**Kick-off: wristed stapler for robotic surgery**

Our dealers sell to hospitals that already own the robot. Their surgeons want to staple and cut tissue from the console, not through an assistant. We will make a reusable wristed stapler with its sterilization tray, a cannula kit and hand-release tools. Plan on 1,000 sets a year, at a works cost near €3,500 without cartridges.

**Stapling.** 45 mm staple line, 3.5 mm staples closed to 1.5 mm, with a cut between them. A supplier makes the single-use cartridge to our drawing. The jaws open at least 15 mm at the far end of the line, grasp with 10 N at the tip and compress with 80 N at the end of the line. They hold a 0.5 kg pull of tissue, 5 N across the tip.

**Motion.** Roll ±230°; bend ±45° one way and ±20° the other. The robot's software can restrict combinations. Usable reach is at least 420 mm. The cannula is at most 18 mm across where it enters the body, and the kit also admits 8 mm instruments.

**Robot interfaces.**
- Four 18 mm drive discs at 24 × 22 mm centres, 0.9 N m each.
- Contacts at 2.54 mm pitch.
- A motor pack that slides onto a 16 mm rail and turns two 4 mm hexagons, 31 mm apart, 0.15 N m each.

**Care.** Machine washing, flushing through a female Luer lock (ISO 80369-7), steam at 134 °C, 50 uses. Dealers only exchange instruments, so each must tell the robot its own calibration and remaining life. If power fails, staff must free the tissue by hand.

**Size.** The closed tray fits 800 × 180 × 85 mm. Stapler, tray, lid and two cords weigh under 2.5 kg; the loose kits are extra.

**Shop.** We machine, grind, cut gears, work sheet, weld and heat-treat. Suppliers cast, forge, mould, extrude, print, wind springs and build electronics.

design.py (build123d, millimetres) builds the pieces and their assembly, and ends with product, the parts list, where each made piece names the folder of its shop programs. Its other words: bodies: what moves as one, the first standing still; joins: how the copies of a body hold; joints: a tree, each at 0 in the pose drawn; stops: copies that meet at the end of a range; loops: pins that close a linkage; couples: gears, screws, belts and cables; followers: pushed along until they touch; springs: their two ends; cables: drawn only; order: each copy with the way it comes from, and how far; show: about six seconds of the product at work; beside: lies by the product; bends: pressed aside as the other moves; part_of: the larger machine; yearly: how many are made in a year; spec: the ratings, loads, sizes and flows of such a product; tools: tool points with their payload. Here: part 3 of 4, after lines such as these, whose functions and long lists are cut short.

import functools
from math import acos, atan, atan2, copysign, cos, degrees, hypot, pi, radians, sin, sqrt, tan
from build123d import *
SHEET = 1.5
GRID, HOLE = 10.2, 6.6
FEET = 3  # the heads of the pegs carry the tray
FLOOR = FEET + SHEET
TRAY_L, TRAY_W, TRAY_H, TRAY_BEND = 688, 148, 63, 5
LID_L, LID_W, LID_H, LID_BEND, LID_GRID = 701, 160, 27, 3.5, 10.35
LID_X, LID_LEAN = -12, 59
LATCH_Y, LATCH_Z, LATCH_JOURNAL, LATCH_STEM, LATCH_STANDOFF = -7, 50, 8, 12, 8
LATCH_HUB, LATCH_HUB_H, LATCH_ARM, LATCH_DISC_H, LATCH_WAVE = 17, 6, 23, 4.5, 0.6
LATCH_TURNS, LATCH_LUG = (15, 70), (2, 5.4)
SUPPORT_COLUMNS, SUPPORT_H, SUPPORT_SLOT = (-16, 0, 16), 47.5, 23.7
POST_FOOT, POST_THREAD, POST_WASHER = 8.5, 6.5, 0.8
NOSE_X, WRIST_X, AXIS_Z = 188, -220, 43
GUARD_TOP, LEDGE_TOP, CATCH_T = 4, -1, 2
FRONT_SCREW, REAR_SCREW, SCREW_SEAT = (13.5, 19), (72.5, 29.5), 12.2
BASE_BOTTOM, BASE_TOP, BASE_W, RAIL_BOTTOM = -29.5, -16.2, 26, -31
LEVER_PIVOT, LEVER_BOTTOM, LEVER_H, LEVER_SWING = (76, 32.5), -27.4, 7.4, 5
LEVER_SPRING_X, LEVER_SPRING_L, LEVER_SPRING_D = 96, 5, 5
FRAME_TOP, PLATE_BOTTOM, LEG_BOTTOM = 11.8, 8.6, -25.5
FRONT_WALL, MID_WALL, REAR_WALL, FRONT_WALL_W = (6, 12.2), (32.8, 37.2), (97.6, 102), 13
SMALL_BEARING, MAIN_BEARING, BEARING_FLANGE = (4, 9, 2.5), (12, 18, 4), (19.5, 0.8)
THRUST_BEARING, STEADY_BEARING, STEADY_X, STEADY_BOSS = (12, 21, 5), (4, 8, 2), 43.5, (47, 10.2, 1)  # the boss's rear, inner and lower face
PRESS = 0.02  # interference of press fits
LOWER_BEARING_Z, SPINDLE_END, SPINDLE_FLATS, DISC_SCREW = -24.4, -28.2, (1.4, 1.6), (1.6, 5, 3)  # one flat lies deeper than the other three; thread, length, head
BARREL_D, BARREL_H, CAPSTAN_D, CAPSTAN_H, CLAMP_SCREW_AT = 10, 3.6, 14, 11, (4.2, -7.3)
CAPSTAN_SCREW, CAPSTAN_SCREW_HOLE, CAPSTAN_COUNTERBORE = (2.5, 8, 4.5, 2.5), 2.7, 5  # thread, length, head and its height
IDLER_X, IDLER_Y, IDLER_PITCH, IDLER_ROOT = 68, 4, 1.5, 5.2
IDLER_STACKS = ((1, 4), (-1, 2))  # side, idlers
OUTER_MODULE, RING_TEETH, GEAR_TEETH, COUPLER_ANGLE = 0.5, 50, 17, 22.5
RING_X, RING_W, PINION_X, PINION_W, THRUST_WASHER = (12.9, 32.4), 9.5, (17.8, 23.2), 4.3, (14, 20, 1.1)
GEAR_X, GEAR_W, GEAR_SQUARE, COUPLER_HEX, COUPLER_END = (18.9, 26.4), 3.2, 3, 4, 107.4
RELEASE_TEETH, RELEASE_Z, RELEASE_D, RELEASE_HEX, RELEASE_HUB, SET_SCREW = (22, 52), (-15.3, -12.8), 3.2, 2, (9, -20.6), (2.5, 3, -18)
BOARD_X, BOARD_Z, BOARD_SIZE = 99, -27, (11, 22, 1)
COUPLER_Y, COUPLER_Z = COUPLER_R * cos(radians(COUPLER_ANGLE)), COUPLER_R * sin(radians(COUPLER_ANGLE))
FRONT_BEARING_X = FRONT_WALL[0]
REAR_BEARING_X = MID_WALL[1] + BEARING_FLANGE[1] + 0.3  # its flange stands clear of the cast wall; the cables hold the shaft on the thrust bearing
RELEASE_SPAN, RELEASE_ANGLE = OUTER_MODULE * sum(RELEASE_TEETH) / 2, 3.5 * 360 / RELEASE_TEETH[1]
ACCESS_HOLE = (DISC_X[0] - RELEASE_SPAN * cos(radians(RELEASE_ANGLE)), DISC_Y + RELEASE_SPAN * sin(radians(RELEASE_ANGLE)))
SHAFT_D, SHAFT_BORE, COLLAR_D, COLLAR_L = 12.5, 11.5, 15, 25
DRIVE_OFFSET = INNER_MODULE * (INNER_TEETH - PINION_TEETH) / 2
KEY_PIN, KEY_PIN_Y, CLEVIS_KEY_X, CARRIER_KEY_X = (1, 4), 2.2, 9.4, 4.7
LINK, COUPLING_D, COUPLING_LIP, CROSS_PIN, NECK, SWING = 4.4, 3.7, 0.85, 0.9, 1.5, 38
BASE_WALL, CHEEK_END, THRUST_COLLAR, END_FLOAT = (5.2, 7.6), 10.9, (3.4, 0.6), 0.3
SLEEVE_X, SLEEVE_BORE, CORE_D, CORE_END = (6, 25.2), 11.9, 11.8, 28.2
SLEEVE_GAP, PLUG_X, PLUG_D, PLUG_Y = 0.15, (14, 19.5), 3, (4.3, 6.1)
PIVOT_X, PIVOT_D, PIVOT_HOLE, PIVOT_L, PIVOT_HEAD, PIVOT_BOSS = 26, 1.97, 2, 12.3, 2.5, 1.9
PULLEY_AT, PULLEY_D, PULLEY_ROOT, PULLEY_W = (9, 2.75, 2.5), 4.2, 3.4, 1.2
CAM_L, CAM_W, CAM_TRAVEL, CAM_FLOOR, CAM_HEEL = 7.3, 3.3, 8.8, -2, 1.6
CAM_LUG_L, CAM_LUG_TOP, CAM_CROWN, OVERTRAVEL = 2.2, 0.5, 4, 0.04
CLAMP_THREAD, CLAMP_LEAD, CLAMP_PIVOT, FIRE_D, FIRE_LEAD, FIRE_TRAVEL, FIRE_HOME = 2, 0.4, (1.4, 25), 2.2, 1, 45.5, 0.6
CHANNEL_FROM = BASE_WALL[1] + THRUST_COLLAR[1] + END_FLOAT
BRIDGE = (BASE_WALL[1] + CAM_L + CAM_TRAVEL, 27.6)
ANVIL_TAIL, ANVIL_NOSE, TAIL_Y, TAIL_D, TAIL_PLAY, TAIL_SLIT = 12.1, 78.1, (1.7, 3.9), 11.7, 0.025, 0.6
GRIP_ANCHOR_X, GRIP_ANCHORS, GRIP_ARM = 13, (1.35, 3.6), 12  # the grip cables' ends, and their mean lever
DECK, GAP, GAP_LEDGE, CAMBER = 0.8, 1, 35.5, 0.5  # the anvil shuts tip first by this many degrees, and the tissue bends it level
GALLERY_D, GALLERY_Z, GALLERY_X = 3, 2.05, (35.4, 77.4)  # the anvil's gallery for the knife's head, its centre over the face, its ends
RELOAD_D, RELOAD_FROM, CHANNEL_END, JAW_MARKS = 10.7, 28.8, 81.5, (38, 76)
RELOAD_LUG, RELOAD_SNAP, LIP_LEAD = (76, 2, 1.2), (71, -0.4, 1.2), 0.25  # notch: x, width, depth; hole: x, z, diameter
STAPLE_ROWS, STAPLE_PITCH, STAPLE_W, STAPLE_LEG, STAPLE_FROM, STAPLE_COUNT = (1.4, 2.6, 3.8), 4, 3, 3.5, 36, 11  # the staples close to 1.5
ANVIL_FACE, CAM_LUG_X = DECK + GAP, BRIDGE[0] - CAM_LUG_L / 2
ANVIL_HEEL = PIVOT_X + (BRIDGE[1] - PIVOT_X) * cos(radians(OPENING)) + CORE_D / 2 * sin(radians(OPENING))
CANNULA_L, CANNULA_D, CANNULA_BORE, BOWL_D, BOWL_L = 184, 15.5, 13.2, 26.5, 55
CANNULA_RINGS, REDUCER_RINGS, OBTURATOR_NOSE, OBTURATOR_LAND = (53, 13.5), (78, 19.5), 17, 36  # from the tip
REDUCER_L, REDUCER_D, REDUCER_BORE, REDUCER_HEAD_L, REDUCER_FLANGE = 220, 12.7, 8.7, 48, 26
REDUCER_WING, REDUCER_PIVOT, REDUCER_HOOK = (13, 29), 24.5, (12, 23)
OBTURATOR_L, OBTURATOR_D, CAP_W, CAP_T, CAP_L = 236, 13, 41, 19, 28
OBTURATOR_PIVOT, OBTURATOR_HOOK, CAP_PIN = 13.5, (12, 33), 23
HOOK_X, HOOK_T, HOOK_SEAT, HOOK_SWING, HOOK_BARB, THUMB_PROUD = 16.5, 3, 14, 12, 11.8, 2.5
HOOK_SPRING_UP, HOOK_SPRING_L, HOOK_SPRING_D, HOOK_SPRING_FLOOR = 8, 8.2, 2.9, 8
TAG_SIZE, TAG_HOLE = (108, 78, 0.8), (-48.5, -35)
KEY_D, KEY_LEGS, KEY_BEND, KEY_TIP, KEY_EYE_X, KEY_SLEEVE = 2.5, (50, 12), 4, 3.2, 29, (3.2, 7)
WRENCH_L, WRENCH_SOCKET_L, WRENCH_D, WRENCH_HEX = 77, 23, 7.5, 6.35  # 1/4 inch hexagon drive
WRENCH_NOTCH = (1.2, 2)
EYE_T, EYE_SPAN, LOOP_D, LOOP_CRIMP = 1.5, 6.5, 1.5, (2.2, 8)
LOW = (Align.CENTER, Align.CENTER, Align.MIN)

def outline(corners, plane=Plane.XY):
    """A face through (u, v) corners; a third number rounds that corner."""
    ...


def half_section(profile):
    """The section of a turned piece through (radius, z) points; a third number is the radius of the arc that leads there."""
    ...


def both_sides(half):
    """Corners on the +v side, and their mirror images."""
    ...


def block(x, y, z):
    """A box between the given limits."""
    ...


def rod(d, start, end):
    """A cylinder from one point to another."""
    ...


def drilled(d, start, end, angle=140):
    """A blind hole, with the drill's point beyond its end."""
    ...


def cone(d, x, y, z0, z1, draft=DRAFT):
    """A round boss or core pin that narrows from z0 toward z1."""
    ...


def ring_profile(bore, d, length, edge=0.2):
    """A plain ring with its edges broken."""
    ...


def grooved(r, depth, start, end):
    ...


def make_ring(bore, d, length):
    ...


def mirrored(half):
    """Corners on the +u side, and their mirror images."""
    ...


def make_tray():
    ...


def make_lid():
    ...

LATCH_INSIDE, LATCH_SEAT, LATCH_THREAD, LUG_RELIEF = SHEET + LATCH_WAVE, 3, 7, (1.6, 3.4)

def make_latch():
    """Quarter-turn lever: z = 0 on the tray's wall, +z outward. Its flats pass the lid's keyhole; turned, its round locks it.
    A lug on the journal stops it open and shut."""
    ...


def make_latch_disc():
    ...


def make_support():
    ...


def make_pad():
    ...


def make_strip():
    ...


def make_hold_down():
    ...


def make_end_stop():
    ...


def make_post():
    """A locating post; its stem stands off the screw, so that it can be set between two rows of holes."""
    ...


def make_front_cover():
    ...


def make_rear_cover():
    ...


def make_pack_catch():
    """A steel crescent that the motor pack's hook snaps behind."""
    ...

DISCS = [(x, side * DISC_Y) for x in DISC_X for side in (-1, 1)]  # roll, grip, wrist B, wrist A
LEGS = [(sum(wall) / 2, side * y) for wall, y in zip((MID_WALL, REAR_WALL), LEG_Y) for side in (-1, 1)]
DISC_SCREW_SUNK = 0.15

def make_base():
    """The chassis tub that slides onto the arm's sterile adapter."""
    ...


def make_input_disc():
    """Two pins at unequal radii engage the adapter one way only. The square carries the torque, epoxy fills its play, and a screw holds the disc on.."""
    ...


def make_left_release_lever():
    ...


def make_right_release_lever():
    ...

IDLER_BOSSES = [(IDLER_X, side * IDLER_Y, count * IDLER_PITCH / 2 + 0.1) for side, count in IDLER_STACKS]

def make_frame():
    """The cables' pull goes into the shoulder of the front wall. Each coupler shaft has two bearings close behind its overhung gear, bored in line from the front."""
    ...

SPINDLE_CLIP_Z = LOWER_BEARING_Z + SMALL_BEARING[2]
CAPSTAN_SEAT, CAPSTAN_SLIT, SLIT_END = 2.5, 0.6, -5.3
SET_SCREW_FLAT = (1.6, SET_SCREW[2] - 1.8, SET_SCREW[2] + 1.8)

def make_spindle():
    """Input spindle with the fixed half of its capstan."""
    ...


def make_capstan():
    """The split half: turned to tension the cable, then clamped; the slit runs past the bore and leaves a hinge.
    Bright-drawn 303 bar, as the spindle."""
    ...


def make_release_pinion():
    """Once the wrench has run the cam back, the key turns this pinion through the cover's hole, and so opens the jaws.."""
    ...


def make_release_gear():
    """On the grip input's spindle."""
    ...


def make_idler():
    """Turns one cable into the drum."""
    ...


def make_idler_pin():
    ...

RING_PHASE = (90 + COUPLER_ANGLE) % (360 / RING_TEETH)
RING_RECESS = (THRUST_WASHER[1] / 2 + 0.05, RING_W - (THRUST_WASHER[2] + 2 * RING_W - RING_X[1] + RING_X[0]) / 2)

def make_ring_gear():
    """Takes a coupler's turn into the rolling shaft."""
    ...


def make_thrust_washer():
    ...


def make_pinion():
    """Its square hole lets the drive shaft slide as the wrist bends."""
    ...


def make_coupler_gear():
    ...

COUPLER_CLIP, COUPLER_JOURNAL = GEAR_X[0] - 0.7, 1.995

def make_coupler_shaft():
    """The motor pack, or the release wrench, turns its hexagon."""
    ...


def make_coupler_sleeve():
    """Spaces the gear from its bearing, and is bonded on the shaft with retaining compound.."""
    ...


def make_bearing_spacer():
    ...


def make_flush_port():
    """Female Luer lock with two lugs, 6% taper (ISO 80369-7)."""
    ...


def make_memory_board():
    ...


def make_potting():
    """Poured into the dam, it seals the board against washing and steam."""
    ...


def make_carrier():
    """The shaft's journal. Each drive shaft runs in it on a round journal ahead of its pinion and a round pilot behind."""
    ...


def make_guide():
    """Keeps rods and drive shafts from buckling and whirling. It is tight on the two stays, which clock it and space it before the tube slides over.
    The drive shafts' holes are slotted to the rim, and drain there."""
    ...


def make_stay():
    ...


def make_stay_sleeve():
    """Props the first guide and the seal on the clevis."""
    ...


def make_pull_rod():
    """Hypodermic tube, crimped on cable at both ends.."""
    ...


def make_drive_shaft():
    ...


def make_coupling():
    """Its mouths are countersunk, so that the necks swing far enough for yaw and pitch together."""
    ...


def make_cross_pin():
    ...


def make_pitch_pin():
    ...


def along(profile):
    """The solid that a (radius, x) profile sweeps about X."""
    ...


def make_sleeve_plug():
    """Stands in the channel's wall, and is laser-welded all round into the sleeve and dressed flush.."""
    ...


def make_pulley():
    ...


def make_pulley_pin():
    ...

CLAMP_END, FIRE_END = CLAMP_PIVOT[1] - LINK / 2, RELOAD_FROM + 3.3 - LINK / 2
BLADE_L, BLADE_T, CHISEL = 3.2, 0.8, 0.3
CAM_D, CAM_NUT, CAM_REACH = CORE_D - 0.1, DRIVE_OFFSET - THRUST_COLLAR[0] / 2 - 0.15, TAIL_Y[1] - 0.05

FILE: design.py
def make_clamp_cam():
    """The clamp screw's nut: it slides on the channel's floor, its two crowned lugs run under the anvil's tails, and its heel stops on the jaw base.."""
    front, rear = BRIDGE[0], BRIDGE[0] - CAM_L
    with BuildPart() as cam:
        with BuildSketch(Plane.YZ.offset(front)):
            add(outline(mirrored([(CAM_W / 2, CAM_FLOOR), (CAM_W / 2, 7)])))
            Circle(CAM_D / 2, mode=Mode.INTERSECT)
        extrude(amount=-CAM_L)
        with BuildSketch(Plane.XZ):
            add(outline([(front - CAM_LUG_L, CAM_FLOOR), (front, CAM_FLOOR), (front, 1), (front - CAM_LUG_L, 1)]))
            with Locations((CAM_LUG_X, CAM_LUG_TOP - CAM_CROWN)):
                Circle(CAM_CROWN, mode=Mode.INTERSECT)
        extrude(amount=CAM_REACH, both=True)
        extrude(outline([(rear - 1, CAM_NUT), (rear + CAM_HEEL, CAM_NUT, 0.75), (rear + CAM_HEEL, 7), (rear - 1, 7)], Plane.XZ), 2, both=True, mode=Mode.SUBTRACT)
        add(rod(CLAMP_THREAD, (0, 0, DRIVE_OFFSET), (30, 0, DRIVE_OFFSET)), mode=Mode.SUBTRACT)  # M2
    return cam.part


def marked(r, start, end):
    """A turned outside from start to end, with the lines that show where the six rows of staples begin and where the cut ends."""
    return [(r, start), *[point for x in JAW_MARKS for point in grooved(r, 0.15, x - 0.25, x + 0.25)], (r, end)]


CHANNEL_PROFILE = [(0, CHANNEL_FROM), (CORE_D / 2 - 0.2, CHANNEL_FROM), (CORE_D / 2, CHANNEL_FROM + 0.2), (CORE_D / 2, CORE_END),
                   *marked(SHAFT_D / 2, CORE_END, CHANNEL_END - 0.3), (SHAFT_D / 2 - 0.3, CHANNEL_END),
                   (RELOAD_D / 2, CHANNEL_END), (RELOAD_D / 2, RELOAD_FROM), (0, RELOAD_FROM)]
FIRE_WAY, CLAMP_WAY, CLAMP_SEAT = FIRE_D + 0.2, CLAMP_PIVOT[0] + 0.2, CLAMP_PIVOT[1] + END_FLOAT - 0.05  # all leave room for the channel's play in the sleeve
TAIL_SLOT, TAIL_PIT = (TAIL_Y[0] - 5 * TAIL_PLAY, TAIL_Y[1] + TAIL_PLAY), 18.6  # the outer walls guide the anvil's ground flanks
LIP_Y, LIP_FROM = sqrt((RELOAD_D / 2) ** 2 - (DECK - LIP_LEAD) ** 2), GAP_LEDGE + 2


def make_channel():
    """The lower jaw: a trough with notches and snap holes for the reload, and behind it the anvil's pivot and the cam's track.
    Its ledge sets the gap at the heel; the open anvil's tails dip into two pits. Its walls butt on the jaw base, which sets the end float of both screws."""
    (inner, outer), (x, width, depth), (snap_x, snap_z, snap_d) = TAIL_SLOT, RELOAD_LUG, RELOAD_SNAP
    with BuildPart() as channel:
        add(along(CHANNEL_PROFILE))
        cuts = [block((GAP_LEDGE, 90), (-7, 7), (DECK, 7)), block((BRIDGE[1], 90), (-7, 7), (ANVIL_FACE, 7)), block((0, BRIDGE[0]), (-outer, outer), (CAM_FLOOR, 7)),
                rod(FIRE_WAY, (0, 0, -DRIVE_OFFSET), (40, 0, -DRIVE_OFFSET)), rod(CLAMP_WAY, (20, 0, DRIVE_OFFSET), (CLAMP_SEAT, 0, DRIVE_OFFSET)),
                rod(PIVOT_HOLE, (PIVOT_X, -7, 0), (PIVOT_X, 7, 0)), block((x - width / 2, x + width / 2), (-7, 7), (DECK - depth, 7)), rod(snap_d, (snap_x, -7, snap_z), (snap_x, 7, snap_z))]
        for side in (-1, 1):
            cuts += [block((0, RELOAD_FROM + 1), (side * inner, side * outer), (CAM_FLOOR, 7)), block((0, TAIL_PIT), (side * inner, side * outer), (-7, 7)),
                     block((0, CHEEK_END), (side * inner, side * 7), (-7, 7)), *[rod(PLUG_D, (plug, side * PLUG_Y[0], 0), (plug, side * 7, 0)) for plug in PLUG_X]]
        add(cuts, mode=Mode.SUBTRACT)
        extrude(outline(mirrored([(LIP_Y - 1, DECK - LIP_LEAD - 1), (LIP_Y + LIP_LEAD, DECK)]), Plane.YZ.offset(LIP_FROM)), CHANNEL_END - LIP_FROM, mode=Mode.SUBTRACT)  # leads the reload's detents in
    return channel.part


ANVIL_PROFILE = [(0, ANVIL_TAIL), (TAIL_D / 2, ANVIL_TAIL), (TAIL_D / 2, ANVIL_HEEL), *marked(SHAFT_D / 2, ANVIL_HEEL, ANVIL_NOSE), (0, ANVIL_NOSE + SHAFT_D / 2, -SHAFT_D / 2)]

STAPLES = [(STAPLE_FROM + STAPLE_W / 2 + STAPLE_PITCH * (k + (1 - row % 2) / 2), side * y) for row, y in enumerate(STAPLE_ROWS) for side in (-1, 1) for k in range(STAPLE_COUNT)]
FACE = Pos(GAP_LEDGE, 0, ANVIL_FACE) * Rot(0, CAMBER, 0) * Pos(-GAP_LEDGE)  # the anvil's face is this frame's z = 0
KNIFE_SLOT, GARAGE_SLOT = (1.3, 78, GALLERY_Z - 0.8), (3.3, 36.2, GALLERY_Z + GALLERY_D / 2 + 0.05)  # width, end, depth
CUP_SPAN, CUP_R, CUP_BALL, CUP_DEPTH = 1.88, 0.55, 1, 0.48
RAMP_TOP, WEB_END = (21.8, 1.95), 33


def anvil_side():
    """The tail from the side: a flat on which the cam ends, an arc that steepens toward the pivot, the boss, and a web up to the face."""
    rest, foot = (CAM_LUG_X - CAM_TRAVEL, CAM_LUG_TOP - OVERTRAVEL), (PIVOT_X + PIVOT_BOSS / 2, -PIVOT_BOSS * cos(radians(30)))
    with BuildSketch(Plane.XZ, mode=Mode.PRIVATE) as side:
        with BuildLine():
            Polyline((WEB_END, ANVIL_FACE + 0.1), (WEB_END, 7), (ANVIL_TAIL, 7), (ANVIL_TAIL, rest[1]), rest)
            TangentArc(rest, RAMP_TOP, tangent=(1, 0))
            FilletPolyline(RAMP_TOP, (PIVOT_X - PIVOT_BOSS, 1.6), (PIVOT_X - PIVOT_BOSS, 0), radius=0.75)
            TangentArc((PIVOT_X - PIVOT_BOSS, 0), foot, tangent=(0, -1))
            Line(foot, (WEB_END, ANVIL_FACE + 0.1))
        make_face()
    return side.sketch


def staple_pocket(x, y):
    """Two curved cups with a ridge between them: each catches one leg and curls it back."""
    cup = Solid.make_torus(CUP_R, CUP_BALL / 2, Plane.XZ)
    return [cup.moved(FACE * Pos(x + side * CUP_SPAN / 2, y, CUP_DEPTH - CUP_R - CUP_BALL / 2)) for side in (-1, 1)]


def make_anvil():
    """The upper jaw, with a forming pocket for each staple; the cam lifts its two tails. Over the knife slot lies a drilled gallery:
    the knife's head runs from its garage onto the gallery's lips, and holds the anvil down where the staples are being formed."""
    with BuildPart() as anvil:
        add(block((ANVIL_HEEL, 90), (-7, 7), (-7, 7)))
        add(block((0, 95), (-8, 8), (-9, 0)).moved(FACE), mode=Mode.SUBTRACT)
        for side in (-1, 1):
            add(Solid.extrude(anvil_side().face().moved(Pos(0, side * TAIL_Y[0])), (0, side * (TAIL_Y[1] - TAIL_Y[0]), 0)))
        add(along(ANVIL_PROFILE), mode=Mode.INTERSECT)
        cuts = [rod(PIVOT_HOLE, (PIVOT_X, -7, 0), (PIVOT_X, 7, 0))]
        for side, height in zip((1, -1), GRIP_ANCHORS):  # a grip cable's barrel lies across each slit
            cuts += [rod(0.9, (GRIP_ANCHOR_X, side * 1.5, height), (GRIP_ANCHOR_X, side * 4, height)),
                     block((0, GRIP_ANCHOR_X + 0.3), (side * PULLEY_AT[1] - TAIL_SLIT / 2, side * PULLEY_AT[1] + TAIL_SLIT / 2), (-7, 7))]
        add(cuts, mode=Mode.SUBTRACT)
        for width, end, depth in (KNIFE_SLOT, GARAGE_SLOT):
            with BuildSketch(Plane(FACE).offset(-0.1)):
                with Locations(((PIVOT_X + end) / 2, 0)):
                    SlotOverall(end - PIVOT_X, width)
            extrude(amount=depth + 0.1, mode=Mode.SUBTRACT)
        add(drilled(GALLERY_D, (PIVOT_X, 0, GALLERY_Z), (GALLERY_X[1], 0, GALLERY_Z), 118).moved(FACE), mode=Mode.SUBTRACT)
        add([cup for at in STAPLES for cup in staple_pocket(*at)], mode=Mode.SUBTRACT)
    return anvil.part


# ---- Single-use reload, bought as a unit; staples and pushers lie undrawn in its pockets. ----
# Its screw hangs from a collar in the nose, so that the firing thrust stays inside it. Nut, wedges, knife and head are one hardened I-beam: the head runs in the anvil,
# and the wings in the reload, so that the forming force is closed between wedges and anvil and does not open the jaws. The knife is parked in a fin that is also
# the tissue stop, follows the wedges' crest, stops 4 short of the last staples, and is run back home before the jaws unclamp.
KNIFE_X, KNIFE_T, KNIFE_BEVEL, SPINE_Z, NUT_X = (29.5, 31.4), 0.8, 1.1, (-2.7, 0.5), (33.6, 35.9)
BEAM_HEAD_D, BEAM_END, BEAM_LEAD, BEAM_NECK, BEAM_Z, FIN_TOP = GALLERY_D - 0.1, 32, (1, 0.45), 1.2, ANVIL_FACE + GALLERY_Z, 2.5
WEDGE_X, WEDGE_Y, WEDGE_FOOT, WING_Y, WING_H = (32, 32.8, 37.9), (1.7, 2.3), -3.5, (1.4, 2.9), 0.5  # crest from, to, and toe
RELOAD_SCREW_D, RELOAD_HEAD_X, PRONGS_D, PRONG_POINT, FIN_W, GAP_POST = 1.8, (82.9, 83.5), 2.5, 1.3, 2.2, (82.3, 1.4)
SNAP_ARM, SNAP_SLOT, SNAP_TIP = ((-5.5, 1.2), 4.73, -1.3), 0.42, (5.65, 0.25)  # the arm's ends from its detent, its inner and lower face; y and radius of the detent's tip
LOCKOUT_X, LOCKOUT_Z, LOCKOUT_T, LOCKOUT_RISE, LOCKOUT_FOOT = (NUT_X[1] - 0.35, 41.6), (-2.4, 0.1), 0.25, 0.4, 1.3


def nut_section(play):
    r, foot = 1.25 + play, -DRIVE_OFFSET - 1.1 - play
    return mirrored([(r - 0.5, foot), (r, foot + 0.5), (r, SPINE_Z[0] + play)])


def sled_track():
    """What the sled sweeps in the reload, from its home to the end of its stroke."""
    play, end, sole = 0.05, NUT_X[1] + FIRE_TRAVEL, WEDGE_FOOT - WING_H - 0.05
    track = [Solid.extrude(outline(nut_section(play), Plane.YZ.offset(end)), (NUT_X[0] - FIRE_HOME - end, 0, 0)),
             block((0, end), (-KNIFE_T / 2 - play, KNIFE_T / 2 + play), (SPINE_Z[0] - 0.3, BEAM_Z)), block((0, end), (-BEAM_NECK / 2 - play, BEAM_NECK / 2 + play), (ANVIL_FACE, BEAM_Z))]
    for side in (-1, 1):
        track += [block((0, end), (side, side * (WING_Y[1] + play)), (sole, WEDGE_FOOT + play)),
                  block((0, WEDGE_X[2] + FIRE_TRAVEL + play), (side * (WEDGE_Y[0] - play), side * (WEDGE_Y[1] + play)), (sole, WEDGE_FOOT + STAPLE_LEG + play))]
    return track


def make_reload():
    """Its tail goes under the channel's ledge and onto the blade; pressed down, two lugs drop into the notches, and two detents on springy arms snap in.
    A thumb under its nose lifts it out. A post on its nose keeps the anvil from shutting closer than its camber."""
    r, start, (x, width, depth), (snap_x, snap_z, _) = RELOAD_D / 2 - 0.03, RELOAD_FROM + 0.05, RELOAD_LUG, RELOAD_SNAP
    (root, free), inner, lower = SNAP_ARM
    line = lambda d, a, b: rod(d, (a, 0, -DRIVE_OFFSET), (b, 0, -DRIVE_OFFSET))
    with BuildPart() as reload:
        add(rod(2 * r, (start, 0, 0), (90, 0, 0)))
        with BuildSketch(Plane.XY.offset(DECK)):
            SlotCenterPoint((0, 0), (ANVIL_NOSE, 0), SHAFT_D)
        extrude(amount=-8, mode=Mode.INTERSECT)
        add([block((start, GAP_LEDGE), (-FIN_W / 2, FIN_W / 2), (DECK, FIN_TOP)), block((x - width / 2 + 0.03, x + width / 2 - 0.03), (-6.1, 6.1), (DECK - depth + 0.05, DECK))])
        add(rod(GAP_POST[1], (GAP_POST[0], 0, DECK), (GAP_POST[0], 0, ANVIL_FACE - (GAP_POST[0] - GAP_LEDGE) * tan(radians(CAMBER)))))
        for side in (-1, 1):
            add(Solid.make_cone(SNAP_TIP[1] + 0.55, SNAP_TIP[1], 0.55, Plane((snap_x, side * (SNAP_TIP[0] - 0.55), snap_z + 0.05), z_dir=(0, side, 0))))
            relief = block((snap_x + root, snap_x + free + SNAP_SLOT), (side * (inner - SNAP_SLOT), side * 7), (lower - SNAP_SLOT, 1))
            add(relief - block((0, snap_x + free), (side * inner, side * 8), (lower, 2)), mode=Mode.SUBTRACT)
            add(block((0, WEB_END + 1.8), (side * (TAIL_Y[0] - 0.1), side * (TAIL_Y[1] + 0.1)), (-1.2, 1)), mode=Mode.SUBTRACT)
        add(sled_track(), mode=Mode.SUBTRACT)
        add([line(PRONGS_D + 0.1, 0, NUT_X[0] - FIRE_HOME), line(RELOAD_SCREW_D + 0.05, 0, 90), line(PRONGS_D - 0.1, RELOAD_HEAD_X[0], 90)], mode=Mode.SUBTRACT)
        add([block((LOCKOUT_X[0] - 0.25, LOCKOUT_X[1]), (0, KNIFE_T / 2 + 0.05 + LOCKOUT_T), (LOCKOUT_Z[0] - 0.05, LOCKOUT_Z[1] + 0.05)),
             block((LOCKOUT_X[1] - LOCKOUT_T, LOCKOUT_X[1]), (0, LOCKOUT_FOOT), LOCKOUT_Z)], mode=Mode.SUBTRACT)
        add([block((x - STAPLE_W / 2, x + STAPLE_W / 2), (y - 0.25, y + 0.25), (DECK - STAPLE_LEG, DECK)) for x, y in STAPLES], mode=Mode.SUBTRACT)
    return reload.part


def make_reload_lockout():
    """A leaf in the wall of the knife slot, drawn free. In a new reload the sled stands ahead of its home and holds the leaf aside. Run back home after firing,
    it lets the leaf spring across its path, so that a spent reload stalls the drive while the knife is still in its fin."""
    (tip, root), wall = LOCKOUT_X, KNIFE_T / 2 + 0.05
    plan = [(tip, wall - LOCKOUT_RISE), (root - LOCKOUT_T, wall), (root, wall), (root, LOCKOUT_FOOT), (root - LOCKOUT_T, LOCKOUT_FOOT),
            (root - LOCKOUT_T, wall + LOCKOUT_T), (tip, wall - LOCKOUT_RISE + LOCKOUT_T)]
    with BuildPart() as leaf:
        extrude(outline(plan, Plane.XY.offset(LOCKOUT_Z[0])), LOCKOUT_Z[1] - LOCKOUT_Z[0])
    return leaf.part


def make_reload_screw():
    """The fire shaft's blade lies between two prongs; their points turn the two into line from any angle."""
    start, r = RELOAD_FROM + 0.15, PRONGS_D / 2
    with BuildPart() as screw:
        add([rod(PRONGS_D, (start, 0, 0), (NUT_X[0] - FIRE_HOME - 0.05, 0, 0)), rod(RELOAD_SCREW_D, (NUT_X[0] - 1, 0, 0), (RELOAD_HEAD_X[1], 0, 0)),
             rod(PRONGS_D - 0.2, (RELOAD_HEAD_X[0], 0, 0), (RELOAD_HEAD_X[1], 0, 0))])
        add(block((0, FIRE_END + LINK / 2 + 0.2), (-BLADE_T / 2 - 0.05, BLADE_T / 2 + 0.05), (-2, 2)), mode=Mode.SUBTRACT)
        for side in (-1, 1):
            extrude(outline([(start, 0), (start + PRONG_POINT, side * r), (start, side * r)], Plane.XZ), 2, both=True, mode=Mode.SUBTRACT)
    return screw.part


def make_sled():
    """The nut, with two winged wedges that lift the pushers; behind them the bevelled knife, and on top of it the head,
    with its lead-in, and with room above it for the anvil's camber."""
    (back, edge), (crest, brow, toe), sole, (lead, rise) = KNIFE_X, WEDGE_X, WEDGE_FOOT - WING_H, BEAM_LEAD
    wedge_side = [(back, sole), (toe, sole), (toe, WEDGE_FOOT + 0.1), (brow, WEDGE_FOOT + STAPLE_LEG), (crest, WEDGE_FOOT + STAPLE_LEG), (back, WEDGE_FOOT)]
    head = along([(0, back), (BEAM_HEAD_D / 2, back), (BEAM_HEAD_D / 2, BEAM_END - lead), (BEAM_HEAD_D / 2 - rise, BEAM_END), (0, BEAM_END)])
    with BuildPart() as sled:
        extrude(outline(nut_section(0), Plane.YZ.offset(NUT_X[0])), NUT_X[1] - NUT_X[0])
        add([block(NUT_X, (-WING_Y[1], WING_Y[1]), (sole, WEDGE_FOOT)), block((back, NUT_X[1]), (-KNIFE_T / 2, KNIFE_T / 2), SPINE_Z)])
        for side in (-1, 1):
            add(block((back, NUT_X[1]), (side * WING_Y[0], side * WING_Y[1]), (sole, WEDGE_FOOT)))
            add(Solid.extrude(outline(wedge_side, Plane.XZ).moved(Pos(0, side * WEDGE_Y[0])), (0, side * (WEDGE_Y[1] - WEDGE_Y[0]), 0)))
        for width, foot in ((KNIFE_T, SPINE_Z[1]), (BEAM_NECK, ANVIL_FACE + 0.05)):  # the neck, thicker than the knife, keeps the anvil's cups over the staples
            extrude(outline([(edge, 0), *both_sides([(edge - KNIFE_BEVEL, width / 2), (back, width / 2)])], Plane.XY.offset(foot)), BEAM_Z - foot)
        add(head.moved(Pos(0, 0, BEAM_Z)) & rod(BEAM_HEAD_D, (0, 0, BEAM_Z - rise), (90, 0, BEAM_Z - rise)))
        add(rod(RELOAD_SCREW_D + 0.05, (0, 0, -DRIVE_OFFSET), (90, 0, -DRIVE_OFFSET)), mode=Mode.SUBTRACT)
    return sled.part


# ---- Cannula kit ----
BOWL_R, BOWL_SEAT_R, SOCKET = BOWL_D / 2, CANNULA_D / 2 + 0.025, 12  # both heads take their tube this deep
BOWL_PROFILE = [(10, 0), (BOWL_R - 0.7, 0), (BOWL_R - 0.25, 0.45), (BOWL_R - 0.25, 2.5), (11, 2.5), (11, 5.5), (BOWL_R, 5.5),
                *grooved(BOWL_R, 1.55, 7.5, 18), *grooved(BOWL_R, 2.05, 29, 35), (BOWL_R, 44.5), (BOWL_R - 0.5, 45),
                (8.8, 45), (8.8, BOWL_L - 0.4), (8.4, BOWL_L), (BOWL_SEAT_R + 0.3, BOWL_L), (BOWL_SEAT_R, BOWL_L - 0.3), (BOWL_SEAT_R, BOWL_L - SOCKET),
                (CANNULA_BORE / 2, BOWL_L - SOCKET), (CANNULA_BORE / 2, 30), (9.5, 18), (9.5, 0.5)]
CANNULA_TUBE_L, REDUCER_TUBE_L = CANNULA_L - BOWL_L + SOCKET, REDUCER_L - REDUCER_HEAD_L + SOCKET


def ringed(r, length, rings):
    """The fine rings round a tube, at their distances from its tip."""
    return [point for back in rings for point in grooved(r, 0.1, length - back - 0.25, length - back + 0.25)]


CANNULA_TUBE_PROFILE = [(CANNULA_BORE / 2, 0), (CANNULA_D / 2, 0), *ringed(CANNULA_D / 2, CANNULA_TUBE_L, CANNULA_RINGS),
                        (CANNULA_D / 2, CANNULA_TUBE_L - 2), (CANNULA_BORE / 2 + 0.2, CANNULA_TUBE_L), (CANNULA_BORE / 2, CANNULA_TUBE_L)]
REDUCER_TUBE_PROFILE = [(REDUCER_BORE / 2, 0), (REDUCER_D / 2, 0), *ringed(REDUCER_D / 2, REDUCER_TUBE_L, REDUCER_RINGS),
                        (REDUCER_D / 2, REDUCER_TUBE_L - 0.5), (REDUCER_D / 2 - 0.5, REDUCER_TUBE_L), (REDUCER_BORE / 2, REDUCER_TUBE_L)]


def make_cannula_bowl():
    with BuildPart() as bowl:
        revolve(half_section(BOWL_PROFILE), Axis.Z)
    return bowl.part


def make_cannula_tube():
    with BuildPart() as tube:
        revolve(half_section(CANNULA_TUBE_PROFILE), Axis.Z)
    return tube.part


WING_T, WING_X = 7, 19
REDUCER_PROFILE = [(9, 0), (REDUCER_FLANGE / 2 - 0.4, 0), (REDUCER_FLANGE / 2, 0.4), (REDUCER_FLANGE / 2, 2.5), (11.5, 2.5),
                   (11.5, REDUCER_WING[0]), (WING_X + 0.5, REDUCER_WING[0]), (WING_X + 0.5, REDUCER_WING[1]),
                   (7.2, REDUCER_WING[1]), (7.2, REDUCER_HEAD_L - 0.3), (6.9, REDUCER_HEAD_L), (REDUCER_D / 2 + 0.025, REDUCER_HEAD_L),
                   (REDUCER_D / 2 + 0.025, REDUCER_HEAD_L - SOCKET), (REDUCER_BORE / 2, REDUCER_HEAD_L - SOCKET),
                   (REDUCER_BORE / 2, 20), (8.5, 9), (8.5, 0.5)]
HOOK_SPRING_HOLE = HOOK_SPRING_D + 0.2


def hook_fittings(pivot):
    """Holes for both hooks' pins and springs."""
    return [hole for side in (-1, 1) for hole in (rod(2, (side * HOOK_X, -12, pivot), (side * HOOK_X, 12, pivot)),
                                                  drilled(HOOK_SPRING_HOLE, (side * 25, 0, pivot - HOOK_SPRING_UP), (side * HOOK_SPRING_FLOOR, 0, pivot - HOOK_SPRING_UP)))]


def make_reducer_head():
    with BuildPart() as head:
        revolve(half_section(REDUCER_PROFILE), Axis.Z)
        with BuildSketch(Plane.XY.offset(REDUCER_WING[0])) as waste:
            Circle(30)
            Circle(11.5, mode=Mode.SUBTRACT)
            Rectangle(2 * WING_X, WING_T, mode=Mode.SUBTRACT)
            fillet([v for v in waste.vertices() if 10 < abs(v.X) < 12 and abs(v.Y) > 3], 4.2)
        extrude(amount=REDUCER_WING[1] - REDUCER_WING[0], mode=Mode.SUBTRACT)
        add([block((side * HOOK_SEAT, side * 25), (-HOOK_T / 2 - 0.1, HOOK_T / 2 + 0.1), (5, 35)) for side in (-1, 1)], mode=Mode.SUBTRACT)
        add(hook_fittings(REDUCER_PIVOT), mode=Mode.SUBTRACT)
    return head.part


def make_reducer_tube():
    with BuildPart() as tube:
        revolve(half_section(REDUCER_TUBE_PROFILE), Axis.Z)
    return tube.part


def make_hook(thumb, reach, rest):
    """A rocker about its pin: +x outward, +y toward the tip. It rests on its seat at 'rest' and its thumb end meets the seat when pressed.
    The barb catches 1.5 under the cannula's second rim when the single-use seal cap, 7 high and not in the set, lies between them."""
    seat, barb = HOOK_SEAT - HOOK_X, HOOK_BARB - HOOK_X
    back = (seat + thumb * sin(radians(HOOK_SWING))) / cos(radians(HOOK_SWING))
    with BuildPart() as hook:
        with BuildSketch():
            add(outline([(back, -thumb), (WING_X + THUMB_PROUD - HOOK_X, -thumb, 0.8), (3, 0, 8), (0.8, reach, 0.6), (-1.5, reach), (barb, reach - 3.5),
                         (barb, reach - 4), (-1.5, reach - 4), (seat, rest + 1), (seat, rest - 1.5), (-2.1, 0), (back, -4)]))
            Circle(1.05, mode=Mode.SUBTRACT)
        extrude(amount=HOOK_T)
    return hook.part


def make_reducer_hook():
    return make_hook(REDUCER_HOOK[0] - 1, REDUCER_HOOK[1], REDUCER_WING[1] - REDUCER_PIVOT)


def make_obturator_hook():
    return make_hook(OBTURATOR_HOOK[0] - 1, OBTURATOR_HOOK[1], CAP_L - OBTURATOR_PIVOT)


CAP_ROOF, CAP_DRAFT, OBTURATOR_SHANK = 3, 0.27, OBTURATOR_D - 0.4


def cap_room():
    """The rod's socket and four lightening pockets."""
    return [cone(OBTURATOR_SHANK + 0.6, 0, 0, CAP_L, CAP_ROOF, 0.5)] + [cone(3.2, sx * 10.6, sy * 4.2, CAP_L, CAP_ROOF, 0.5) for sx in (-1, 1) for sy in (-1, 1)]


def cap_moulding():
    x, y, slot = CAP_W / 2, 4.6, HOOK_T / 2 + 0.1
    with BuildPart(mode=Mode.PRIVATE) as cap:
        for z, less in ((0, CAP_DRAFT), (CAP_L, 0)):
            with BuildSketch(Plane.XY.offset(z)):
                with BuildLine():
                    for side in (-1, 1):
                        ThreePointArc((less - x, side * (y - less)), (0, side * (CAP_T / 2 - less)), (x - less, side * (y - less)))
                        corners = [(x - less, y - less), (x - less, slot + less), (HOOK_SEAT - less, slot + less)]
                        Polyline(*[(side * u, v) for u, v in both_sides(corners)])
                make_face()
        loft(ruled=True)
        fillet([e for e in cap.faces().sort_by(Axis.Z)[0].edges() if e.length > 20], 1.2)
        add(cap_room(), mode=Mode.SUBTRACT)
    return cap.part


def make_obturator_cap():
    with BuildPart() as cap:
        add(cap_moulding())
        add([*hook_fittings(OBTURATOR_PIVOT), rod(2, (0, -12, CAP_PIN), (0, 12, CAP_PIN))], mode=Mode.SUBTRACT)
    return cap.part


OBTURATOR_PROFILE = [(0, CAP_ROOF), (OBTURATOR_SHANK / 2 - 0.5, CAP_ROOF), (OBTURATOR_SHANK / 2, CAP_ROOF + 0.8), (OBTURATOR_SHANK / 2, OBTURATOR_L - OBTURATOR_LAND - 0.3),
                     (OBTURATOR_D / 2, OBTURATOR_L - OBTURATOR_LAND), (OBTURATOR_D / 2, OBTURATOR_L - OBTURATOR_NOSE), (1.8, OBTURATOR_L - 1.1, -29.5), (0, OBTURATOR_L, -2.05)]


def make_obturator_rod():
    """Latched on the cannula, its land fills the tube's tip, and only the nose stands out."""
    with BuildPart() as obturator:
        revolve(half_section(OBTURATOR_PROFILE), Axis.Z)
        add(rod(2, (0, -8, CAP_PIN), (0, 8, CAP_PIN)), mode=Mode.SUBTRACT)
    return obturator.part


# ---- Release kit ----
def make_tag():
    with BuildPart() as tag:
        with BuildSketch():
            RectangleRounded(*TAG_SIZE[:2], 3)
            with Locations(TAG_HOLE):
                Circle(2.5, mode=Mode.SUBTRACT)
        extrude(amount=TAG_SIZE[2])
    return tag.part


def make_release_key():
    """Its hardened 2 mm hexagon passes the front cover's access hole, and fits the release pinion."""
    with BuildPart() as key:
        with BuildLine() as path:
            FilletPolyline((KEY_LEGS[0] + KEY_BEND, 0), (0, 0), (0, KEY_LEGS[1] + KEY_BEND), radius=KEY_BEND)
        with BuildSketch(Plane.YZ.offset(KEY_LEGS[0] + KEY_BEND)):
            Circle(KEY_D / 2)
        sweep(path=path.line)
        with BuildSketch(Plane.YZ.offset(KEY_LEGS[0] + KEY_BEND)):
            Circle(KEY_D)
            RegularPolygon(RELEASE_HEX / 2, 6, major_radius=False, mode=Mode.SUBTRACT)
        extrude(amount=-KEY_TIP, mode=Mode.SUBTRACT)
    return key.part


def make_key_sleeve():
    """The eye is laser-welded on it, and it is then crimped on the hardened key."""
    return make_ring(KEY_D, *KEY_SLEEVE)


WRENCH_PROFILE = [(0, 0), (WRENCH_D / 2 - 0.3, 0), (WRENCH_D / 2, 0.3), (WRENCH_D / 2, WRENCH_L - 0.6), (WRENCH_D / 2 - 0.6, WRENCH_L), (0, WRENCH_L)]


def make_release_wrench():
    """Its socket fits the couplers' hexagons, to unclamp by hand."""
    with BuildPart() as wrench:
        revolve(half_section(WRENCH_PROFILE), Axis.Z)
        with BuildSketch(Plane.XY.offset(WRENCH_SOCKET_L + EYE_T + 1)):
            Circle(5)
            RegularPolygon(WRENCH_HEX / 2, 6, major_radius=False, rotation=30, mode=Mode.SUBTRACT)
        extrude(amount=WRENCH_L, mode=Mode.SUBTRACT)
        with BuildSketch():
            RegularPolygon(COUPLER_HEX / 2 + 0.05, 6, major_radius=False)
        extrude(amount=5, mode=Mode.SUBTRACT)
        add([drilled(COUPLER_HEX + 0.1, (0, 0, 0), (0, 0, 7)), block((-WRENCH_NOTCH[0] / 2, WRENCH_NOTCH[0] / 2), (-5, 5), (0, WRENCH_NOTCH[1]))], mode=Mode.SUBTRACT)
    return wrench.part


def make_eye(bore):
    """A small plate on a tool, through which the wire loop runs."""
    span = bore / 2 + EYE_SPAN / 2 + 0.3
    with BuildPart() as eye:
        with BuildSketch():
            Circle(bore / 2 + 1.6)
            with Locations((span, 0)):
                Circle(2.6)
            add(outline(both_sides([(0, 2.6), (span, 2.6)])))
            Circle(bore / 2, mode=Mode.SUBTRACT)
            with Locations((span, 0)):
                Circle(1, mode=Mode.SUBTRACT)
        extrude(amount=EYE_T)
    return eye.part


def make_key_eye():
    return make_eye(KEY_D + 0.1)


def make_wrench_eye():
    return make_eye(WRENCH_D + 0.1)


# ---- Bought parts ----
def make_bearing_ring(size, inner, flange=None):
    bore, d, width = size
    race = (d - bore) * 0.3
    with BuildPart() as ring:
        add(make_ring(bore, bore + race, width) if inner else make_ring(bore + race + 0.1, d, width))
        if flange:
            add(make_ring(d - 0.5, *flange))
        if not inner:  # balls and cage lie between the rings, set back from both faces
            add([rod(d - race, (0, 0, 0), (0, 0, 0.3)), rod(d - race, (0, 0, width - 0.3), (0, 0, width))], mode=Mode.SUBTRACT)
    return ring.part


def make_screw(d, length, head_d, head_h, dome=0.0):
    """A screw with a socket; its origin is under the head."""
    with BuildPart() as screw:
        Cylinder(head_d / 2, head_h, align=LOW)
        fillet(screw.edges().sort_by(Axis.Z)[-1], dome or 0.15)
        add(rod(d, (0, 0, -length), (0, 0, 0)))
        with BuildSketch(Plane.XY.offset(head_h)):
            RegularPolygon(0.36 * d, 6, major_radius=False)
        extrude(amount=-0.55 * head_h, mode=Mode.SUBTRACT)
    return screw.part


def make_countersunk_screw(d, length, head_d):
    """Its origin is the middle of its top face."""
    with BuildPart() as screw:
        revolve(half_section([(0, -length), (d / 2, -length), (d / 2, (d - head_d) / 2), (head_d / 2, 0), (0, 0)]), Axis.Z)
        with BuildSketch():
            RegularPolygon(0.3 * d, 6, major_radius=False)
        extrude(amount=-0.4 * d, mode=Mode.SUBTRACT)
    return screw.part


def make_set_screw(d, length):
    """Its origin is the middle of its top face."""
    with BuildPart() as screw:
        revolve(half_section([(0, -length), (d / 2 - 0.3, -length), (d / 2, 0.3 - length), (d / 2, 0), (0, 0)]), Axis.Z)
        with BuildSketch():
            RegularPolygon(0.26 * d, 6, major_radius=False)
        extrude(amount=-0.4 * length, mode=Mode.SUBTRACT)
    return screw.part


def make_spring_pin(hole, length):
    with BuildPart() as pin:
        revolve(half_section(ring_profile(0.45 * hole, hole + PRESS, length, 0.08 * hole)), Axis.Z)
    return pin.part


def make_clip(groove, d):
    with BuildPart() as clip:
        add(make_ring(groove, d, 0.6))
        extrude(outline(both_sides([(0, 0.42 * groove), (groove / 2, 0.42 * groove), (d / 2, 0.6 * groove)])), 0.6, mode=Mode.SUBTRACT)
    return clip.part


LEAD_PLUG_L, LEAD_PLUG_D = 96, 14


def make_lead_plug():
    """Push-pull plug of the motor pack's lead, with its bend relief."""
    r = LEAD_PLUG_D / 2
    grips = [point for z in (61, 65, 69) for point in ((r, z), (r - 0.5, z + 0.5), (r - 0.5, z + 1.5), (r, z + 2))]
    with BuildPart() as plug:
        revolve(half_section([(0, 0), (3.6, 0), (4.4, 18), (r, 36), (r, 50), (r - 1, 50.5), (r - 1, 53), (r, 53.5), *grips, (r, 78), (5.6, 79),
                              (5.6, LEAD_PLUG_L), (4.6, LEAD_PLUG_L), (4.6, LEAD_PLUG_L - 8), (0, LEAD_PLUG_L - 8)]), Axis.Z)
    return plug.part


def make_flat_plug():
    with BuildPart() as plug:
        extrude(outline(both_sides([(12, 7, 2), (14, 11.5, 3), (20, 11.5, 4), (27, 7, 8), (39, 10.5, 1), (40.5, 10, 0.5)]), Plane.XY), 11)
        fillet(plug.faces().sort_by(Axis.Z)[-1].edges(), 0.4)
        extrude(outline(both_sides([(0, 4.5, 1), (13, 7.5)]), Plane.XY.offset(2)), 7)
        add([block((x, x + 1.2), (side * 1.2, side * 9), (0, 11)) for x in (2.5, 6, 9.5) for side in (-1, 1)], mode=Mode.SUBTRACT)
        add([block((40, 52), (-8.5, 4.5), (1.5, 9.5)), block((40, 52), (4.5, 8.8), (1.5, 7))])
        add([rod(2.5, (44, y, 5), (52, y, 5)) for y in (-5, 1)], mode=Mode.SUBTRACT)
    return plug.part


def make_round_plug():
    ribs = [point for k, r in enumerate((9, 9.9, 10.6, 11, 11.3, 11.5, 11.5)) for point in ((r - 0.5, 11 + 3 * k), (r, 12 + 3 * k), (r, 13 + 3 * k))]
    with BuildPart() as plug:
        add(along([(0, 0), (4.5, 0), (5.5, 1), *ribs, (11, 33), (11.5, 36), (11.5, 56), (10.3, 56), (10.3, 44), (0, 44)]))
        add(block((50, 57), (-12, 12), (3, 12)), mode=Mode.SUBTRACT)
        add(block((37, 51), (-9, 9), (9, 13)))
        extrude(outline(mirrored([(11, 0), (11, 19, 7)]), Plane.YZ.offset(34)), 3.5)
        add([rod(1.8, (43, y, z), (53.5, y, z)) for y, z in ((-6, 0), (6, 0), (-3, -5), (3, -5))])
    return plug.part


FERRITE_D, FERRITE_L, GROMMET = 50, 36, 10


def make_ferrite():
    r, h = FERRITE_D / 2, FERRITE_L / 2
    with BuildPart() as ferrite:
        revolve(half_section([(0, -h - GROMMET), (4.5, -h - GROMMET), (6, -h), (r - 3, -h), (r, 3 - h, -3), (r, h - 3), (r - 3, h, -3), (6, h), (4.5, h + GROMMET), (0, h + GROMMET)]), Axis.Z)
        add([block((-1.8, 1.8), (sy * (r - 7), sy * r), (sz * (h - 4), sz * h)) for sy in (-1, 1) for sz in (-1, 1)], mode=Mode.SUBTRACT)
        add([rod(d, (-15, -18, z), (-20, -24, z)) for d, z in ((3.5, -9), (6, 0), (3.5, 9))], mode=Mode.SUBTRACT)
    return ferrite.part


# ---- Where things stand ----
def aft(x, y=0, z=0, spin=0):
    """Lays a turned piece's z along +x."""
    return Pos(x, y, z) * Rot(spin, 0, 0) * Rot(0, 90, 0)


def fore(x, y=0, z=0, spin=0):
    """Lays a turned piece's z along -x."""
    return Pos(x, y, z) * Rot(spin, 0, 0) * Rot(0, -90, 0)


def across(x, y, z, side):
    """Lays a turned piece's z along +y or -y."""
    return Pos(x, y, z) * Rot(-90 * side, 0, 0)


def lying(x, y, heading, head_r, rest, tip_r, length):
    tilt = atan((head_r - tip_r) / (length - rest))
    return Pos(x, y, head_r * cos(tilt) + rest * sin(tilt)) * Rot(0, 0, heading) * Rot(90 + degrees(tilt), 0, 0)


SIDES, UPSIDE_DOWN = (-1, 1), Rot(180, 0, 0)
HOUSING, WRIST = Pos(NOSE_X, 0, AXIS_Z), Pos(WRIST_X, 0, AXIS_Z)
JAW = WRIST * Rot(0, 0, 180)
LID = Pos(LID_X, TRAY_W / 2, FEET + TRAY_H) * Rot(LID_LEAN, 0, 0) * Pos(0, LID_W / 2, 0.5 - LID_H)
LATCHES = [Location(Plane((side * TRAY_L / 2, LATCH_Y, FEET + LATCH_Z), x_dir=(0, cos(radians(turn)), sin(radians(turn))), z_dir=(side, 0, 0))) for side, turn in zip(SIDES, LATCH_TURNS)]
POSTS = [Pos(column * GRID, side * row * GRID, FLOOR) * Rot(0, 0, 90 * side) for column, row in ((-23, 1), (24, 4)) for side in SIDES]
PATHS = (1, -1)  # the clamp's torque runs above the axis, the firing's below
RINGS = [place * Rot(0, 0, RING_PHASE) for place in (HOUSING * aft(RING_X[0]), HOUSING * fore(RING_X[1]))]
COUPLER_SPINS = (90 + COUPLER_ANGLE, 270 - COUPLER_ANGLE)
COUPLERS = [HOUSING * aft(0, side * COUPLER_Y, COUPLER_Z, spin) for side, spin in zip(PATHS, COUPLER_SPINS)]
GEARS = [COUPLERS[0] * Pos(0, 0, GEAR_X[0]), COUPLERS[1] * Pos(0, 0, GEAR_X[1]) * UPSIDE_DOWN]
INPUTS = [HOUSING * Pos(x, y) for x, y in DISCS]
CAPSTANS = [place * Rot(0, 0, 180 * (y < 0)) for place, (x, y) in zip(INPUTS, DISCS)]  # each screw faces its own side
SMALL_BEARINGS = [*[place * Pos(0, 0, z) for z in (PLATE_BOTTOM, LOWER_BEARING_Z) for place in INPUTS],
                  *[place * Pos(0, 0, x) for x in (MID_WALL[0], REAR_WALL[1] - SMALL_BEARING[2]) for place in COUPLERS]]
FRONT_BEARING, REAR_BEARING = HOUSING * aft(FRONT_BEARING_X), HOUSING * fore(REAR_BEARING_X)
LEVERS = [HOUSING * Pos(LEVER_PIVOT[0], side * LEVER_PIVOT[1], LEVER_BOTTOM + LEVER_H / 2) for side in SIDES]
CANNULA = lying(55.5, -115.5, 1.4, BOWL_D / 2, 44.5, CANNULA_D / 2, CANNULA_L - 2)
REDUCER = lying(126, -100, -1.9, REDUCER_FLANGE / 2, 2.5, REDUCER_D / 2, REDUCER_L - 0.5)
OBTURATORS = [lying(x, y, heading, CAP_T / 2, CAP_L, OBTURATOR_D / 2, OBTURATOR_L - OBTURATOR_NOSE) for x, y, heading in ((202.5, -101, -0.8), (284.5, -93.5, -1.9))]
HOOKS = [tool * Rot(0, 0, turn) * Pos(HOOK_X, 0, pivot) for tool, pivot in ((REDUCER, REDUCER_PIVOT), *[(place, OBTURATOR_PIVOT) for place in OBTURATORS]) for turn in (0, 180)]
HOOK_FLAT = Pos(0, HOOK_T / 2, 0) * Rot(90, 0, 0)
TAG = Pos(-65.3, -140.5, 0) * Rot(0, 0, 25.6)
KEY = Pos(-83, -263, KEY_D / 2 + 1.65) * Rot(0, 0, -51.5) * UPSIDE_DOWN
WRENCH = Pos(-31.4, -248.5, WRENCH_D / 2 + 1.65) * Rot(0, 0, 4.9) * Rot(90, 0, 0)
KEY_EYE, WRENCH_EYE = KEY * aft(KEY_EYE_X, spin=-90) * Rot(0, 0, 180), WRENCH * Pos(0, 0, WRENCH_SOCKET_L)
CRIMP = Pos(-13.5, -236, LOOP_CRIMP[0] / 2) * Rot(0, 0, 90) * aft(0)
LEAD_PLUGS = [Pos(x, y, z) * Rot(0, 0, heading) * Rot(0, dip, 0) * aft(0) for x, y, z, heading, dip in ((117, 55, 21, 5, 0), (85, -39, 24, -8, 2))]
FLAT_PLUG = Pos(-251, -234.5, 0) * Rot(0, 0, -60)
ROUND_PLUG = Pos(-209, -241, 11.5)
FERRITE_TILT = degrees(atan(GROMMET / (FERRITE_D / 2 - 6)))
FERRITE = Pos(-215, -197, (FERRITE_L / 2 + GROMMET) * cos(radians(FERRITE_TILT)) + 4.5 * sin(radians(FERRITE_TILT))) * Rot(0, 0, 55) * Rot(0, FERRITE_TILT, 0) * Rot(0, 0, -55)

if __name__ == "__main__":
    support, pad, strip, hold_down, post = make_support(), make_pad(), make_strip(), make_hold_down(), make_post()

    latch, latch_disc, catch, disc, spindle, capstan = make_latch(), make_latch_disc(), make_pack_catch(), make_input_disc(), make_spindle(), make_capstan()
    idler, idler_pin, ring_gear, pinion, gear, coupler = make_idler(), make_idler_pin(), make_ring_gear(), make_pinion(), make_coupler_gear(), make_coupler_shaft()
    spacer, guide, pull_rod, drive_shaft, coupling = make_bearing_spacer(), make_guide(), make_pull_rod(), make_drive_shaft(), make_coupling()
    cross_pin, pitch_pin, pulley, pulley_pin = make_cross_pin(), make_pitch_pin(), make_pulley(), make_pulley_pin()
    stay, stay_sleeve, key_pin = make_stay(), make_stay_sleeve(), make_spring_pin(*KEY_PIN)
    reducer_hook, obturator_hook, cap, obturator_rod = make_reducer_hook(), make_obturator_hook(), make_obturator_cap(), make_obturator_rod()
    small_inner, small_outer = make_bearing_ring(SMALL_BEARING, True), make_bearing_ring(SMALL_BEARING, False)
    main_inner, ring_inner = make_bearing_ring(MAIN_BEARING, True), make_bearing_ring(MAIN_BEARING, True)
    main_outer, ring_outer = make_bearing_ring(MAIN_BEARING, False, BEARING_FLANGE), make_bearing_ring(MAIN_BEARING, False)
    steady_inner, steady_outer, coupler_sleeve = make_bearing_ring(STEADY_BEARING, True), make_bearing_ring(STEADY_BEARING, False), make_coupler_sleeve()
    disc_screw, sleeve_plug = make_countersunk_screw(*DISC_SCREW), make_sleeve_plug()
    long_screw, short_screw, base_screw, capstan_screw = make_screw(2, 16, 3.8, 2), make_screw(2, 6, 3.8, 2), make_screw(2.5, 6, 5, 2.1, 1.1), make_screw(*CAPSTAN_SCREW)
    lever_screw, button_screw, post_washer = make_screw(2.2, 6.5, 4.2, 1.8, 0.8), make_screw(3, 8, 5.7, 1.65, 1.3), make_ring(4.3, 9, POST_WASHER)
    spindle_clip, coupler_clip, washer, wave_washer = make_clip(3.2, 7), make_clip(2.3, 6), make_ring(2.7, 6, 0.5), make_ring(8.4, 15, LATCH_WAVE)
    lever_spring, hook_spring, lead_plug = make_ring(3.9, LEVER_SPRING_D, LEVER_SPRING_L), make_ring(HOOK_SPRING_D - 1, HOOK_SPRING_D, HOOK_SPRING_L), make_lead_plug()
    wing_pin, cap_pin, rod_pin = make_spring_pin(2, 6), make_spring_pin(2, 12), make_spring_pin(2, 18)
    assembly = Compound(children=[
        Pos(0, 0, FEET) * make_tray(),  # Tray-1
        LID * make_lid(),  # Lid-1
        *[place * latch for place in LATCHES],  # Latch
        *[place * Pos(0, 0, -LATCH_INSIDE) * UPSIDE_DOWN * latch_disc for place in LATCHES],  # Latch disc
        *[place * Pos(0, 0, -LATCH_INSIDE) * wave_washer for place in LATCHES],  # Latch wave washer
        *[place * Pos(0, 0, -LATCH_INSIDE - LATCH_SEAT) * UPSIDE_DOWN * button_screw for place in LATCHES],  # Latch screw
        *[Pos(column * GRID, 0, FLOOR) * support for column in SUPPORT_COLUMNS],  # Shaft support
        *[Pos(column * GRID, row * GRID, FLOOR) * pad for column, row in ((-30.5, 3), (27.5, -1))],  # Ribbed pad
        *[Pos(-28 * GRID, row * GRID, FLOOR) * Rot(0, 0, 90) * strip for row in (-2, -4)],  # Ribbed strip
        Pos(31 * GRID, -2 * GRID, FLOOR) * make_end_stop(),  # End stop-1
        *[LID * Pos(column * LID_GRID, row * LID_GRID, SHEET) * hold_down for column, row in ((-6, -0.5), (13, 0.5))],  # Hold-down
        *[place * post for place in POSTS],  # Post
        *[place * Pos(0, 0, -SHEET - POST_WASHER) * post_washer for place in POSTS],  # Post washer
        *[place * Pos(0, 0, -SHEET - POST_WASHER) * UPSIDE_DOWN * button_screw for place in POSTS],  # Post screw
        HOUSING * make_base(),  # Base-1
        HOUSING * make_frame(),  # Frame-1
        HOUSING * make_front_cover(),  # Front cover-1
        HOUSING * make_rear_cover(),  # Rear cover-1
        *[HOUSING * place * catch for place in (Pos(0, 0, LEDGE_TOP + CATCH_T) * UPSIDE_DOWN, Pos(0, 0, LEDGE_TOP))],  # Pack catch
        *[HOUSING * Pos(FRONT_SCREW[0], side * FRONT_SCREW[1], SCREW_SEAT) * long_screw for side in SIDES],  # Front cover screw
        *[HOUSING * Pos(REAR_SCREW[0], side * REAR_SCREW[1], SCREW_SEAT) * short_screw for side in SIDES],  # Rear cover screw
        *[HOUSING * Pos(x, y, BASE_BOTTOM + 2.3) * UPSIDE_DOWN * base_screw for x, y in LEGS],  # Base screw
        LEVERS[0] * make_left_release_lever(),  # Left release lever-1
        LEVERS[1] * make_right_release_lever(),  # Right release lever-1
        *[place * across(LEVER_SPRING_X - LEVER_PIVOT[0], -1.5 * side, 0, -side) * lever_spring for side, place in zip(SIDES, LEVERS)],  # Lever spring
        *[place * Pos(0, 0, LEVER_H / 2 + 0.2) * washer for place in LEVERS],  # Lever washer
        *[place * Pos(0, 0, LEVER_H / 2 + 0.7) * lever_screw for place in LEVERS],  # Lever screw
        HOUSING * Pos(BOARD_X, 0, BOARD_Z) * make_memory_board(),  # Memory board-1
        HOUSING * make_potting(),  # Board potting-1
        HOUSING * aft(REAR_WALL[1]) * make_flush_port(),  # Flush port-1
        *[place * Pos(0, 0, BASE_BOTTOM) * disc for place in INPUTS],  # Input disc
        *[place * Pos(0, 0, BASE_BOTTOM + DISC_SCREW_SUNK) * UPSIDE_DOWN * disc_screw for place in INPUTS],  # Disc screw
        *[place * spindle for place in INPUTS],  # Spindle
        *[place * capstan for place in CAPSTANS],  # Capstan
        *[place * across(CLAMP_SCREW_AT[0], CAPSTAN_SEAT, CLAMP_SCREW_AT[1], 1) * capstan_screw for place in CAPSTANS],  # Capstan screw
        *[place * Pos(0, 0, SPINDLE_CLIP_Z) * spindle_clip for place in INPUTS],  # Spindle clip
        INPUTS[1] * make_release_gear(),  # Release gear-1
        INPUTS[1] * aft(SET_SCREW_FLAT[0] + SET_SCREW[1], 0, SET_SCREW[2]) * make_set_screw(*SET_SCREW[:2]),  # Release gear screw-1
        HOUSING * Pos(ACCESS_HOLE) * Rot(0, 0, -RELEASE_ANGLE) * make_release_pinion(),  # Release pinion-1
        *[place * small_inner for place in SMALL_BEARINGS],  # Small bearing inner ring
        *[place * small_outer for place in SMALL_BEARINGS],  # Small bearing outer ring
        *[HOUSING * Pos(IDLER_X, side * IDLER_Y, (k - count / 2) * IDLER_PITCH + 0.025) * idler for side, count in IDLER_STACKS for k in range(count)],  # Idler
        *[HOUSING * Pos(x, y, 0.1 - z) * idler_pin for x, y, z in IDLER_BOSSES],  # Idler pin
        *[place * coupler for place in COUPLERS],  # Coupler shaft
        *[place * gear for place in GEARS],  # Coupler gear
        *[place * Pos(0, 0, COUPLER_CLIP + 0.025) * Rot(0, 0, 180) * coupler_clip for place in COUPLERS],  # Coupler clip
        *[place * Pos(0, 0, GEAR_X[1] + 0.05) * coupler_sleeve for place in COUPLERS],  # Coupler sleeve
        *[place * Pos(0, 0, STEADY_X) * steady_inner for place in COUPLERS],  # Steady bearing inner ring
        *[place * Pos(0, 0, STEADY_X) * steady_outer for place in COUPLERS],  # Steady bearing outer ring
        *[place * ring_gear for place in RINGS],  # Ring gear
        RINGS[0] * Pos(0, 0, RING_RECESS[1]) * make_thrust_washer(),  # Thrust washer-1
        *[place * ring_inner for place in RINGS],  # Ring bearing inner ring
        *[place * ring_outer for place in RINGS],  # Ring bearing outer ring
        FRONT_BEARING * make_bearing_ring(THRUST_BEARING, True),  # Thrust bearing inner ring-1
        FRONT_BEARING * make_bearing_ring(THRUST_BEARING, False),  # Thrust bearing outer ring-1
        REAR_BEARING * main_inner,  # Shaft bearing inner ring-1
        REAR_BEARING * main_outer,  # Shaft bearing outer ring-1
        *[place * Pos(0, 0, size[2]) * spacer for place, size in ((FRONT_BEARING, THRUST_BEARING), (REAR_BEARING, MAIN_BEARING))],  # Bearing spacer
        HOUSING * aft(0) * make_carrier(),  # Carrier-1
